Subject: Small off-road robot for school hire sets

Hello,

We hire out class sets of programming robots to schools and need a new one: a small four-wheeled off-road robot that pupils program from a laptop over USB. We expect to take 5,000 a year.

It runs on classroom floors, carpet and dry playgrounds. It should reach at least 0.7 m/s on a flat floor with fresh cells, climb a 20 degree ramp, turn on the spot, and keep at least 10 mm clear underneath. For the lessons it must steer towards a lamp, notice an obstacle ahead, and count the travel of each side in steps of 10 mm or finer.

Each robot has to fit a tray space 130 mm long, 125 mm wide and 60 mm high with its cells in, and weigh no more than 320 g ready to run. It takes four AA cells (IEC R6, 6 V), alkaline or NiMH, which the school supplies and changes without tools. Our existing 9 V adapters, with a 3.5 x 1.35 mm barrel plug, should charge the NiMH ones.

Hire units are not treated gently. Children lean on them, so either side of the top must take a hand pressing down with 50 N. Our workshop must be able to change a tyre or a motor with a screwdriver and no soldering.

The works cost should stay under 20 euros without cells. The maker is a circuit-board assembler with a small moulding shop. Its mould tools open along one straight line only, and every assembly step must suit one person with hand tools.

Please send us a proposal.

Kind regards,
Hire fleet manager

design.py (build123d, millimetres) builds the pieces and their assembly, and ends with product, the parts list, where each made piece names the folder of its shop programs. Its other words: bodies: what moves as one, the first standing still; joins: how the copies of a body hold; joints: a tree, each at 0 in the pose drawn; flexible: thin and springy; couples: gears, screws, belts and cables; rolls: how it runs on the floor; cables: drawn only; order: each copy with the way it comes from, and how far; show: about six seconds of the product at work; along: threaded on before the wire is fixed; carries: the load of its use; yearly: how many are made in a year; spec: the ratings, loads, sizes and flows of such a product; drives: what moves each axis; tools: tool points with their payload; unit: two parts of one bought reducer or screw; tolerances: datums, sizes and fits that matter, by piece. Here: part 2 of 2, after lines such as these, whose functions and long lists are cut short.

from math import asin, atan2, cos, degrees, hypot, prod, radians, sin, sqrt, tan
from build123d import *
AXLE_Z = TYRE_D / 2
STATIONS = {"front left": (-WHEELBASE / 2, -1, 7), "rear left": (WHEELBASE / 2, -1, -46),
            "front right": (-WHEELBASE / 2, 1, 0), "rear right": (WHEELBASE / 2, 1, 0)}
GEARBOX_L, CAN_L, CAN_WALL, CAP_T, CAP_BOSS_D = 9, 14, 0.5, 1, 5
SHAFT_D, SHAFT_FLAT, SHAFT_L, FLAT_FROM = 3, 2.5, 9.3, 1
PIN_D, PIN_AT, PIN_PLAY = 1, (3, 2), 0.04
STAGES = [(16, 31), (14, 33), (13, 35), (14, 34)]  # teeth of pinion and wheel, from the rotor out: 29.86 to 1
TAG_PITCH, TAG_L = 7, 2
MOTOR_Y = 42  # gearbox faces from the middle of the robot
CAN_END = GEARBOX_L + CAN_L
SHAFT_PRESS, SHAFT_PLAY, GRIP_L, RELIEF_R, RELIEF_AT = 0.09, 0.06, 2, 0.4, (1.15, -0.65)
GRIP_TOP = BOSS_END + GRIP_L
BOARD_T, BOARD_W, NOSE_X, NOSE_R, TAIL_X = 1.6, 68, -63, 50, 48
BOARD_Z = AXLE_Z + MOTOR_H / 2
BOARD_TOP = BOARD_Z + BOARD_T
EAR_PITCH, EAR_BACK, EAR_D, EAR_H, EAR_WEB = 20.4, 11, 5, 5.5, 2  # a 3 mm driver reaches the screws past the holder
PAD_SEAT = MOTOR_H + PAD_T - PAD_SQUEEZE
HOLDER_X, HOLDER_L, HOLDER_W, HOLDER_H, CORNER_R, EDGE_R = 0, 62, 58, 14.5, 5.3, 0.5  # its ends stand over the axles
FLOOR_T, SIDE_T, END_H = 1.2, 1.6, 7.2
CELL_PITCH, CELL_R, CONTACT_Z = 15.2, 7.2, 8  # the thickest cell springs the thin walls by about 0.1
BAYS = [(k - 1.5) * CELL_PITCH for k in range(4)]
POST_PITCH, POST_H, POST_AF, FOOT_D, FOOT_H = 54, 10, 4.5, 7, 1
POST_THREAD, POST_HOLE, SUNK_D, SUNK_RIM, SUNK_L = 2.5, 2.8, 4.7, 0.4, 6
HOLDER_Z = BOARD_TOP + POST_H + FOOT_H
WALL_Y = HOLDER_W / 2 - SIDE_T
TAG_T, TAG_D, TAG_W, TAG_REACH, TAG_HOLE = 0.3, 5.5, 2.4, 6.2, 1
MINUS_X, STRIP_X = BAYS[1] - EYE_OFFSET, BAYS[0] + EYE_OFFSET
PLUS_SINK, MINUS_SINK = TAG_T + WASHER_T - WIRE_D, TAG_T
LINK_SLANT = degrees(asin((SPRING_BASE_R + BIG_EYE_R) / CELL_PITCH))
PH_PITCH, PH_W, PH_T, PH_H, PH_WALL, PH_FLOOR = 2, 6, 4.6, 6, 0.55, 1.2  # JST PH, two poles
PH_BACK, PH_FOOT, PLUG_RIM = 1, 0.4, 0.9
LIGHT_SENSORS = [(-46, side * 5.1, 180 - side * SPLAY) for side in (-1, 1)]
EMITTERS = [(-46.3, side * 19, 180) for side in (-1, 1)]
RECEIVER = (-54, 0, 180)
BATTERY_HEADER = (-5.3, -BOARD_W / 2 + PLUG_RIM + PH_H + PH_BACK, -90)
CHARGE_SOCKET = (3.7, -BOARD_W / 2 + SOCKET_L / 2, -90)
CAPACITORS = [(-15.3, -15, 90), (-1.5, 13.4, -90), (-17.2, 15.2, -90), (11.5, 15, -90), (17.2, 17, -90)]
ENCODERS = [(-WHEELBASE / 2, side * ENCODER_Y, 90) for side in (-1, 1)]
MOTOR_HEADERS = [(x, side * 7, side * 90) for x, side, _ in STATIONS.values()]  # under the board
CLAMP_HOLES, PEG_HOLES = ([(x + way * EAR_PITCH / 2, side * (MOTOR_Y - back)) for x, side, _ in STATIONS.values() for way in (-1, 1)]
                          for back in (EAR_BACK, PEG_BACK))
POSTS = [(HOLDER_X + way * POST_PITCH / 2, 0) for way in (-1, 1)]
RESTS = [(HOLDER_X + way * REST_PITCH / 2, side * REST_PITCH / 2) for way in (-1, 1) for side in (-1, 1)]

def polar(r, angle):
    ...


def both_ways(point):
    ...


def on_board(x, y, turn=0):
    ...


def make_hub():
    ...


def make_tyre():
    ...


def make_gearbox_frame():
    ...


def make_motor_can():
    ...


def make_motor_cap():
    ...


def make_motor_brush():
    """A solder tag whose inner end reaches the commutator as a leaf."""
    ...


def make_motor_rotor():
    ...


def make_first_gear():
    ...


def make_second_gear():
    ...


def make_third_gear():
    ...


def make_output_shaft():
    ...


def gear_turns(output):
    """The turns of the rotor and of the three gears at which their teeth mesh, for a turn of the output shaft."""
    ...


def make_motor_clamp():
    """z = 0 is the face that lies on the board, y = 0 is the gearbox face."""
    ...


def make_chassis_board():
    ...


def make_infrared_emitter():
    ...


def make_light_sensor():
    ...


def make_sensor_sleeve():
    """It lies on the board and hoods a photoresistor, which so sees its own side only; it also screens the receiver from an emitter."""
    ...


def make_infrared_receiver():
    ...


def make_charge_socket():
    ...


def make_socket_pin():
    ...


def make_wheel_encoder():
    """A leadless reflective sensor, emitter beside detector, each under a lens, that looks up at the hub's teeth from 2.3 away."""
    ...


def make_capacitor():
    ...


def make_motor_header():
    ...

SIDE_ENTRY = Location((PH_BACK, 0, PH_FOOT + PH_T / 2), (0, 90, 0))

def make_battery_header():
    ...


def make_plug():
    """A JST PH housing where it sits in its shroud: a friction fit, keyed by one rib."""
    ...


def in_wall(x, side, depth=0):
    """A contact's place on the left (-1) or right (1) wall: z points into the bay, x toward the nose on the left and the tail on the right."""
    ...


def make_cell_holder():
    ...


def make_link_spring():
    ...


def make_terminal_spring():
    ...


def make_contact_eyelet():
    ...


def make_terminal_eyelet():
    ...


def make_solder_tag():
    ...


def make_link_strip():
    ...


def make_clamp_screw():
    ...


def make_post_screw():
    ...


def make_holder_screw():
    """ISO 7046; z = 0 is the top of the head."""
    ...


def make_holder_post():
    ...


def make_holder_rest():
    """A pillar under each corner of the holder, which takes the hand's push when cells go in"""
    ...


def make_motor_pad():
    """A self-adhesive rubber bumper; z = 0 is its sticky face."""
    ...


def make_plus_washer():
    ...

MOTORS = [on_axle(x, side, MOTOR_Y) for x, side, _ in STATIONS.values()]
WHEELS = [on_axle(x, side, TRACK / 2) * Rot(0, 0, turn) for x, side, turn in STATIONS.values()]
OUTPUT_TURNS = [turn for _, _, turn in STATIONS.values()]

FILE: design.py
TRAIN_AXES = [(0, 0), PIN_AT, (0, 0), both_ways(PIN_AT)[1]]  # rotor, first, second and third gear
TRAIN = [[motor * Location(axis, gear_turns(turn)[k]) for motor, turn in zip(MOTORS, OUTPUT_TURNS)] for k, axis in enumerate(TRAIN_AXES)]
CLAMPS = [motor * Location((0, BOARD_Z - AXLE_Z, 0), (90, 0, 0)) for motor in MOTORS]
UNDER_BOARD = [Location((x, y, BOARD_Z), (0, 0, turn)) * Rot(180, 0, 0) for x, y, turn in MOTOR_HEADERS]
HOLDER = Location((HOLDER_X, 0, HOLDER_Z))
PLUS_TAG = HOLDER * in_wall(BAYS[0], -1) * Rot(0, 0, -120)
MINUS_TAG = HOLDER * in_wall(MINUS_X, -1) * Rot(0, 0, -63)

if __name__ == "__main__":
    hub, tyre, clamp = make_hub(), make_tyre(), make_motor_clamp()
    gearbox, can, cap, brush, rotor, shaft = make_gearbox_frame(), make_motor_can(), make_motor_cap(), make_motor_brush(), make_motor_rotor(), make_output_shaft()
    first_gear, second_gear, third_gear = make_first_gear(), make_second_gear(), make_third_gear()
    emitter, sleeve, light_sensor = make_infrared_emitter(), make_sensor_sleeve(), make_light_sensor()
    motor_header, plug, capacitor, encoder = make_motor_header(), make_plug(), make_capacitor(), make_wheel_encoder()
    link_spring, terminal_spring, tag = make_link_spring(), make_terminal_spring(), make_solder_tag()
    contact_eyelet, terminal_eyelet, washer = make_contact_eyelet(), make_terminal_eyelet(), make_plus_washer()
    clamp_screw, pad, post, rest = make_clamp_screw(), make_motor_pad(), make_holder_post(), make_holder_rest()
    post_screw, holder_screw = make_post_screw(), make_holder_screw()
    assembly = Compound(children=[
        Location((0, 0, BOARD_Z)) * make_chassis_board(),  # Chassis board-1
        *[place * hub for place in WHEELS],  # Hub
        *[place * tyre for place in WHEELS],  # Tyre
        *[place * gearbox for place in MOTORS],  # Gearbox frame
        *[place * can for place in MOTORS],  # Motor can
        *[place * cap for place in MOTORS],  # Motor cap
        *[place * Rot(0, 0, turn) * brush for place in MOTORS for turn in (0, 180)],  # Motor brush
        *[place * rotor for place in TRAIN[0]],  # Motor rotor
        *[place * first_gear for place in TRAIN[1]],  # First gear
        *[place * second_gear for place in TRAIN[2]],  # Second gear
        *[place * third_gear for place in TRAIN[3]],  # Third gear
        *[place * Rot(0, 0, turn) * shaft for place, turn in zip(MOTORS, OUTPUT_TURNS)],  # Output shaft
        *[place * clamp for place in CLAMPS],  # Motor clamp
        *[on_board(*hole) * clamp_screw for hole in CLAMP_HOLES],  # Clamp screw
        *[place * Pos(0, -EAR_BACK, PAD_SEAT) * pad for place in CLAMPS],  # Motor pad
        *[place * motor_header for place in UNDER_BOARD],  # Motor header
        *[place * plug for place in UNDER_BOARD],  # Motor plug
        *[on_board(*place) * emitter for place in EMITTERS],  # Infrared emitter
        *[on_board(*place) * sleeve for place in LIGHT_SENSORS],  # Sensor sleeve
        *[on_board(*place) * light_sensor for place in LIGHT_SENSORS],  # Light sensor
        on_board(*RECEIVER) * make_infrared_receiver(),  # Infrared receiver-1
        on_board(*CHARGE_SOCKET) * make_charge_socket(),  # Charge socket-1
        on_board(*CHARGE_SOCKET) * make_socket_pin(),  # Socket pin-1
        *[on_board(*place) * capacitor for place in CAPACITORS],  # Capacitor
        *[on_board(*place) * encoder for place in ENCODERS],  # Wheel encoder
        on_board(*BATTERY_HEADER) * make_battery_header(),  # Battery header-1
        on_board(*BATTERY_HEADER) * SIDE_ENTRY * plug,  # Battery plug-1
        *[on_board(*hole) * post for hole in POSTS],  # Holder post
        *[on_board(*hole) * rest for hole in RESTS],  # Holder rest
        *[Location((*hole, BOARD_Z), (180, 0, 0)) * post_screw for hole in POSTS],  # Post screw
        *[Location((*hole, HOLDER_Z + FLOOR_T)) * holder_screw for hole in POSTS],  # Holder screw
        HOLDER * make_cell_holder(),  # Cell holder-1
        HOLDER * in_wall(BAYS[3], -1) * Rot(0, 0, -LINK_SLANT) * link_spring,  # Link spring-1
        HOLDER * in_wall(BAYS[2], 1) * Rot(0, 0, 180 - LINK_SLANT) * link_spring,  # Link spring-2
        HOLDER * in_wall(BAYS[1], -1, TAG_T) * Rot(0, 0, -90) * terminal_spring,  # Terminal spring-1
        HOLDER * in_wall(BAYS[0], 1, TAG_T) * Rot(0, 0, -90) * terminal_spring,  # Terminal spring-2
        HOLDER * in_wall(0, 1) * make_link_strip(),  # Link strip-1
        *[HOLDER * in_wall(BAYS[bay], side) * Rot(0, 0, 20) * contact_eyelet for bay, side in ((2, -1), (1, 1))],  # Contact eyelet
        HOLDER * in_wall(BAYS[0], -1, PLUS_SINK) * Rot(0, 0, 28) * terminal_eyelet,  # Terminal eyelet-1
        HOLDER * in_wall(MINUS_X, -1, MINUS_SINK) * Rot(0, 0, 32) * terminal_eyelet,  # Terminal eyelet-2
        HOLDER * in_wall(STRIP_X, 1, MINUS_SINK) * terminal_eyelet,  # Terminal eyelet-3
        HOLDER * in_wall(BAYS[3], 1, PLUS_SINK) * terminal_eyelet,  # Terminal eyelet-4
        *[place * tag for place in (PLUS_TAG, MINUS_TAG)],  # Solder tag
        *[HOLDER * in_wall(BAYS[bay], side, TAG_T) * washer for bay, side in ((0, -1), (3, 1))],  # Plus washer
    ])


# ---------------------------------------------------------------- product

GEARMOTOR = "N20 brushed DC motor, 6 V 0.42 A, 15000 rpm, with metal spur gearbox 30:1 and hardened alloy steel shaft, yield 900 MPa"
BARREL_SOCKET = "DC barrel socket 3.5 x 1.35, surface mount, Wuerth 694103107102, 18 V 5 A"
CELL_HOLDER = "open battery holder 4 x AA (UM-3 x 4), flat, 6 V, with riveted contacts and leads"
PH_PLUG = "JST PHR-2 keyed plug with crimp contacts, 2 A"
NUMBERED = list(enumerate(STATIONS, 1))
TRAIN_PIECES = ["Motor rotor", "First gear", "Second gear", "Third gear", "Output shaft"]
HOLDER_PIECES = {"Cell holder": 1, "Link spring": 2, "Terminal spring": 2, "Contact eyelet": 2, "Terminal eyelet": 4, "Solder tag": 2, "Link strip": 1, "Plus washer": 2}
TRAIN_BODIES = [" rotor", " first gear", " second gear", " third gear", ""]
AXLE = [0, -1, 0]  # a positive turn rolls the robot toward its nose
FROM_ABOVE, FROM_BELOW = {"from": [0, 0, 1], "travel": 20}, {"from": [0, 0, -1], "travel": 20}


def copies(piece, count):
    return [f"{piece}-{k + 1}" for k in range(count)]


def pair(piece, station):
    return copies(piece, 2 * station)[-2:]


def thread(male, d, pitch, start, end):
    return [{"male": male, "d": d, "pitch": pitch, "from": [0, 0, start], "to": [0, 0, end]}]


def motor_part(material, finish, grams):
    return {"bought": GEARMOTOR, "material": material, "finish": finish, "grams": grams}


def holder_part(material, finish, grams):
    return {"bought": CELL_HOLDER, "material": material, "finish": finish, "grams": grams}


def lead(d, colour, *way):
    return {"d": d, "finish": f"{colour} plastic", "through": [["frame", list(point), list(heading)] for point, heading in way]}


def motor_lead(x, side, way, colour):
    """From a brush's tag, in a loop under the board, up into the motor's plug."""
    tag_y, plug_y = MOTOR_Y - CAN_END - CAP_T - TAG_L + 0.5, abs(MOTOR_HEADERS[0][1])
    return lead(0.9, colour, ((x + way * TAG_PITCH / 2, side * tag_y, AXLE_Z), (0, -side * 0.3, -1)),
                ((x + way * 2.2, side * (plug_y + 4), AXLE_Z - 5.6), (-way * 0.25, -side, 0)),
                ((x + way * PH_PITCH / 2, side * plug_y, BOARD_Z - PH_H - PLUG_RIM + 0.5), (0, 0, 1)))


def plug_mouth(way):
    return (BATTERY_HEADER[0] + way * PH_PITCH / 2, -BOARD_W / 2 + 0.5, BOARD_TOP + PH_FOOT + PH_T / 2), (0, 1, 0)


def tag_eye(place):
    return (place * Pos(TAG_REACH, 0, 0)).position - Vector(0, 0, 0.4)


product = {
    "name": "4WD cross-country skid-steer teaching robot",
    "yearly": 5000,
    "pieces": {
        "Chassis board": {"folder": "chassis_board", "material": "FR4", "finish": "black plastic"},  # black solder mask
        "Hub": {"folder": "hub", "material": "ABS", "finish": "#e4e3d6 plastic"},
        "Tyre": {"folder": "tyre", "material": "rubber NR", "finish": "black rubber"},
        "Motor clamp": {"folder": "motor_clamp", "material": "ABS", "finish": "white plastic"},
        "Sensor sleeve": {"folder": "sensor_sleeve", "material": "PA6", "finish": "black plastic"},
        "Cell holder": holder_part("PP", "black plastic", 8),
        "Link spring": {**holder_part("spring steel", "nickel", 0.4), "flexible": True},
        "Terminal spring": {**holder_part("spring steel", "nickel", 0.3), "flexible": True},
        "Contact eyelet": holder_part("brass", "nickel", 0.25),
        "Terminal eyelet": holder_part("brass", "nickel", 0.15),
        "Solder tag": holder_part("brass", "brass", 0.07),
        "Link strip": holder_part("brass", "brass", 0.3),
        "Plus washer": holder_part("steel", "nickel", 0.09),
        "Gearbox frame": motor_part("brass", "brass", 2.9),
        "Motor can": motor_part("steel", "zinc steel", 3.3),
        "Motor cap": motor_part("PA6", "black plastic", 0.2),
        "Motor brush": motor_part("phosphor bronze", "nickel", 0.03),
        "Motor rotor": motor_part("copper", "copper", 2),
        "First gear": motor_part("steel", "steel", 0.2),
        "Second gear": motor_part("steel", "steel", 0.2),
        "Third gear": motor_part("steel", "steel", 0.2),
        "Output shaft": motor_part("steel", "steel", 0.8),
        "Infrared emitter": {"bought": "infrared LED 5 mm, 940 nm, 1.3 V 50 mA", "material": "epoxy", "finish": "clear", "grams": 0.3},
        "Light sensor": {"bought": "photoresistor GL5528, 5 mm, 10 to 20 kohm at 10 lx", "material": "epoxy", "finish": "#5a3a2a plastic", "grams": 0.15},
        "Infrared receiver": {"bought": "shielded infrared receiver VS1838B, 38 kHz, 5 V", "material": "steel", "finish": "nickel", "grams": 0.5},
        "Charge socket": {"bought": BARREL_SOCKET, "material": "PBT-GF30", "finish": "black plastic", "grams": 0.7},
        "Socket pin": {"bought": BARREL_SOCKET, "material": "brass", "finish": "nickel", "grams": 0.1},
        "Capacitor": {"bought": "electrolytic capacitor 100 uF 16 V, 5 x 9", "material": "aluminium", "finish": "black plastic", "grams": 0.4},
        "Wheel encoder": {"bought": "reflective optical encoder sensor GP2S700HCP, 5 V 14 mA", "material": "epoxy", "finish": "dark grey plastic", "grams": 0.05},
        "Battery header": {"bought": "JST S2B-PH-K side-entry socket, 2 A", "material": "PA6", "finish": "#d9d59a plastic", "grams": 0.2},
        "Motor header": {"bought": "JST B2B-PH-K top-entry socket, 2 A", "material": "PA6", "finish": "#d9d59a plastic", "grams": 0.2},
        "Battery plug": {"bought": PH_PLUG, "material": "PA6", "finish": "#d9d59a plastic", "grams": 0.15},
        "Motor plug": {"bought": PH_PLUG, "material": "PA6", "finish": "#d9d59a plastic", "grams": 0.15},
        "Holder post": {"bought": "hexagon standoff M2.5x10, tapped through", "material": "steel", "finish": "blackened steel", "grams": 1,
                        "threads": thread(False, POST_THREAD, 0.45, 0, POST_H)},
        "Holder screw": {"bought": "ISO7046 M2.5x6 countersunk screw, cross recess", "material": "steel", "finish": "zinc steel", "grams": 0.3,
                         "threads": thread(True, POST_THREAD, 0.45, -1.5, -SUNK_L)},
        "Holder rest": {"bought": "push-fit board support pillar 4 x 11, for a 2.5 hole", "material": "PA6", "finish": "black plastic", "grams": 0.17},
        # Both kinds of M2.5 screw are ordered with a nylon locking patch against the motors' shaking
        "Post screw": {"bought": "ISO7045 M2.5x6"},
        "Clamp screw": {"bought": "TAPPING 2.2x6.5"},  # 0.1 N m
        "Motor pad": {"bought": "FOOT 6x1.5", "material": "rubber", "finish": "black rubber"},
    },
    "bodies": {
        "frame": ["Chassis board-1"],
        **{name: [f"Output shaft-{k}", f"Hub-{k}", f"Tyre-{k}"] for k, name in NUMBERED},
        **{name + TRAIN_BODIES[n]: [f"{TRAIN_PIECES[n]}-{k}"] for k, name in NUMBERED for n in range(4)},
    },
    "joins": [
        *[[f"Hub-{k}", f"Output shaft-{k}", "press"] for k, _ in NUMBERED],
        *[[f"Tyre-{k}", f"Hub-{k}", "snap"] for k, _ in NUMBERED],  # stretched over the rim, with a bead on each side of it
        *[[part, "Chassis board-1", "solder"] for part in [*copies("Infrared emitter", 2), *copies("Light sensor", 2), *copies("Motor header", 4),
                                                           *copies("Capacitor", 5), *copies("Wheel encoder", 2), "Infrared receiver-1", "Charge socket-1", "Battery header-1"]],
        *[[f"Sensor sleeve-{k}", f"Light sensor-{k}", "press"] for k in (1, 2)],
        *[[f"Motor pad-{k}", f"Motor clamp-{k}", "glue"] for k, _ in NUMBERED],
        *[[rest, "Chassis board-1", "press"] for rest in copies("Holder rest", 4)],
        # The plugs hold by friction and pull out by hand
        *[[f"Motor plug-{k}", f"Motor header-{k}", "press"] for k, _ in NUMBERED],
        ["Battery plug-1", "Battery header-1", "press"],
    ],
    # The hub's grip is gauged, so that it is tight on every N20 shaft, from 2.95 to 3
    "tolerances": {"Hub": {"features": [{"at": [*polar((SHAFT_D - SHAFT_PRESS) / 2, 30), GRIP_TOP - 1], "size": [-0.05, 0.02]}]}},
    "joints": [
        *[{"name": name, "type": "hinge", "on": "frame", "moves": name, "at": list(WHEELS[k - 1].position), "axis": AXLE} for k, name in NUMBERED],
        *[{"name": name + TRAIN_BODIES[n], "type": "hinge", "on": "frame", "moves": name + TRAIN_BODIES[n],
           "at": list((TRAIN[n][k - 1] * Pos(0, 0, -GEARBOX_L / 2)).position), "axis": AXLE} for k, name in NUMBERED for n in range(4)],
    ],
    "couples": [
        *[{"follows": name + " rotor", "drive": name, "ratio": prod(wheel / pinion for pinion, wheel in STAGES),
           "between": [f"Motor rotor-{k}", f"Output shaft-{k}"], "unit": True} for k, name in NUMBERED],
        *[{"follows": name + TRAIN_BODIES[n], "drive": name + TRAIN_BODIES[n + 1], "ratio": -STAGES[n][1] / STAGES[n][0],
           "between": [f"{TRAIN_PIECES[n]}-{k}", f"{TRAIN_PIECES[n + 1]}-{k}"], "unit": True} for k, name in NUMBERED for n in (3, 2, 1)],
    ],
    # Peak is the stall torque at 6 V and rated a quarter of it, about what a turn on the spot or a 30 degree slope takes with cells.
    "drives": [{"joint": name, "by": [f"Motor can-{k}", f"Motor rotor-{k}"], "rated": 0.007, "peak": 0.028, "speed": 2490} for k, name in NUMBERED],
    "rolls": {"along": [-1, 0, 0], "wheels": [[name, f"Tyre-{k}"] for k, name in NUMBERED]},
    # The payload is four AA cells, which the user adds
    "tools": [{"on": "Cell holder-1", "at": [HOLDER_X, 0, HOLDER_Z + CONTACT_Z], "payload_kg": 0.092}],
    "carries": [{"on": ["Cell holder-1"], "newtons": 1}],
    # Rails and what hangs on them, as planned. The controller, the USB socket, the switches and the guard that refuses
    # to charge alkaline cells are not in the model yet; their circuit has to be worked out:
    #   VBAT  4 x AA, 4.5 to 6 V, 1.9 A with all motors stalled: red and black lead from the solder tags to J1.
    #         From plus to minus, counted from the nose: first cell, link strip, fourth, link spring, third, link spring, second.
    #   CHARGE  9 V from an adapter in the barrel socket J2, for NiMH cells only: 0.125 A at most, dying away from 5.2 to 6 V.
    #         It reaches the cells through the cell-type switch, which is open as shipped.
    #   VM    VBAT behind a 2 A resettable fuse, a transistor that blocks reversed cells and the power switch's transistor.
    #         The switch cuts the drives; there is no stop button.
    #   +5V   0.2 A, from VM by a step-up converter and a regulator, or from USB: controller, sensors, keys, colour LED, buzzer.
    #   Left motors: TB6612 bridge A (1.2 A) by J5 and J6; right motors: bridge B by J7 and J8; 0.42 A each at stall, two leads each.
    #   The encoders, infrared parts and light sensors are soldered to the board and need no cable. There is no brake and no fan.
    "cables": [
        lead(1.2, "#c0283c", (tag_eye(PLUS_TAG), (0.4, -1, -0.2)), ((-12.1, -35.3, 39.6), (0.8, -0.6, -0.2)),
             ((-6.3, -39, 34.5), (0, 0, -1)), plug_mouth(-1)),
        lead(1.2, "black", (tag_eye(MINUS_TAG), (0, -1, -0.4)), ((-8.6, -34.4, 38.8), (0.7, -0.7, -0.2)),
             ((-4.3, -38, 34.3), (0, 0, -1)), plug_mouth(1)),
        *[motor_lead(x, side, way, colour) for x, side, _ in STATIONS.values() for way, colour in ((side, "red"), (-side, "black"))],
    ],
    "order": [
        {"put": ["Chassis board-1"]},
        {"put": copies("Wheel encoder", 2), **FROM_ABOVE},
        {"put": ["Charge socket-1", "Socket pin-1"], **FROM_ABOVE},
        *[step for k, (_, _, turn) in enumerate(LIGHT_SENSORS, 1) for step in (
            {"group": f"eye {k}", "steps": [{"put": [f"Sensor sleeve-{k}"]}, {"put": [f"Light sensor-{k}"], "from": [*polar(-1, turn), 0], "travel": 15}]},
            {"put": [f"@eye {k}"], **FROM_ABOVE})],
        {"put": [*copies("Infrared emitter", 2), *copies("Capacitor", 5), "Infrared receiver-1", "Battery header-1"], **FROM_ABOVE},
        {"put": copies("Motor header", 4), **FROM_BELOW},
        {"put": copies("Holder rest", 4), **FROM_ABOVE},
        *[step for k in (1, 2) for step in ({"put": [f"Holder post-{k}"], **FROM_ABOVE}, {"put": [f"Post screw-{k}"], **FROM_BELOW})],
        # Each motor lies in its upturned clamp; one hand brings the clamp's pegs into the board, the other drives its two screws
        *[step for k, name in NUMBERED for step in (
            {"group": f"{name} drive", "steps": [
                {"put": [f"Motor clamp-{k}"]},
                {"put": [f"Motor pad-{k}"], **FROM_ABOVE},
                {"put": [f"{piece}-{k}" for piece in ["Gearbox frame", "Motor can", "Motor cap", *TRAIN_PIECES]] + pair("Motor brush", k), **FROM_ABOVE}]},
            {"put": [f"@{name} drive"], **FROM_BELOW},
            {"put": pair("Clamp screw", k), **FROM_ABOVE})],
        {"put": copies("Motor plug", 4), **FROM_BELOW},
        {"put": [copy for piece, count in HOLDER_PIECES.items() for copy in copies(piece, count)], **FROM_ABOVE},
        {"put": copies("Holder screw", 2), **FROM_ABOVE},
        {"put": ["Battery plug-1"], "from": [0, -1, 0], "travel": 20},
        # Each wheel is pushed on until its boss meets the shoulder at the end of the shaft's flat
        *[step for k, (name, (_, side, _)) in enumerate(STATIONS.items(), 1) for step in (
            {"group": f"{name} wheel", "steps": [{"put": [f"Hub-{k}"]}, {"put": [f"Tyre-{k}"], "from": [0, side, 0], "travel": 25}]},
            {"put": [f"@{name} wheel"], "from": [0, side, 0], "travel": 25})],
    ],
    "show": [
        {"move": {"roll": 180}, "seconds": 2},
        {"light": True, "seconds": 0.8},
        {"move": {"roll": 60}, "seconds": 1.2},
        {"move": {"roll": 260}, "seconds": 2},
    ],
    # The loads are a hand that leans on the holder's rim
    "spec": {"size": [115, 110, 53], "grams": 185, "volts": 6,
             "loads": [{"on": "Cell holder-1", "newtons": 50, "way": [0, 0, -1], "at": [HOLDER_X, side * WALL_Y, HOLDER_Z + HOLDER_H]} for side in (-1, 1)]},
}
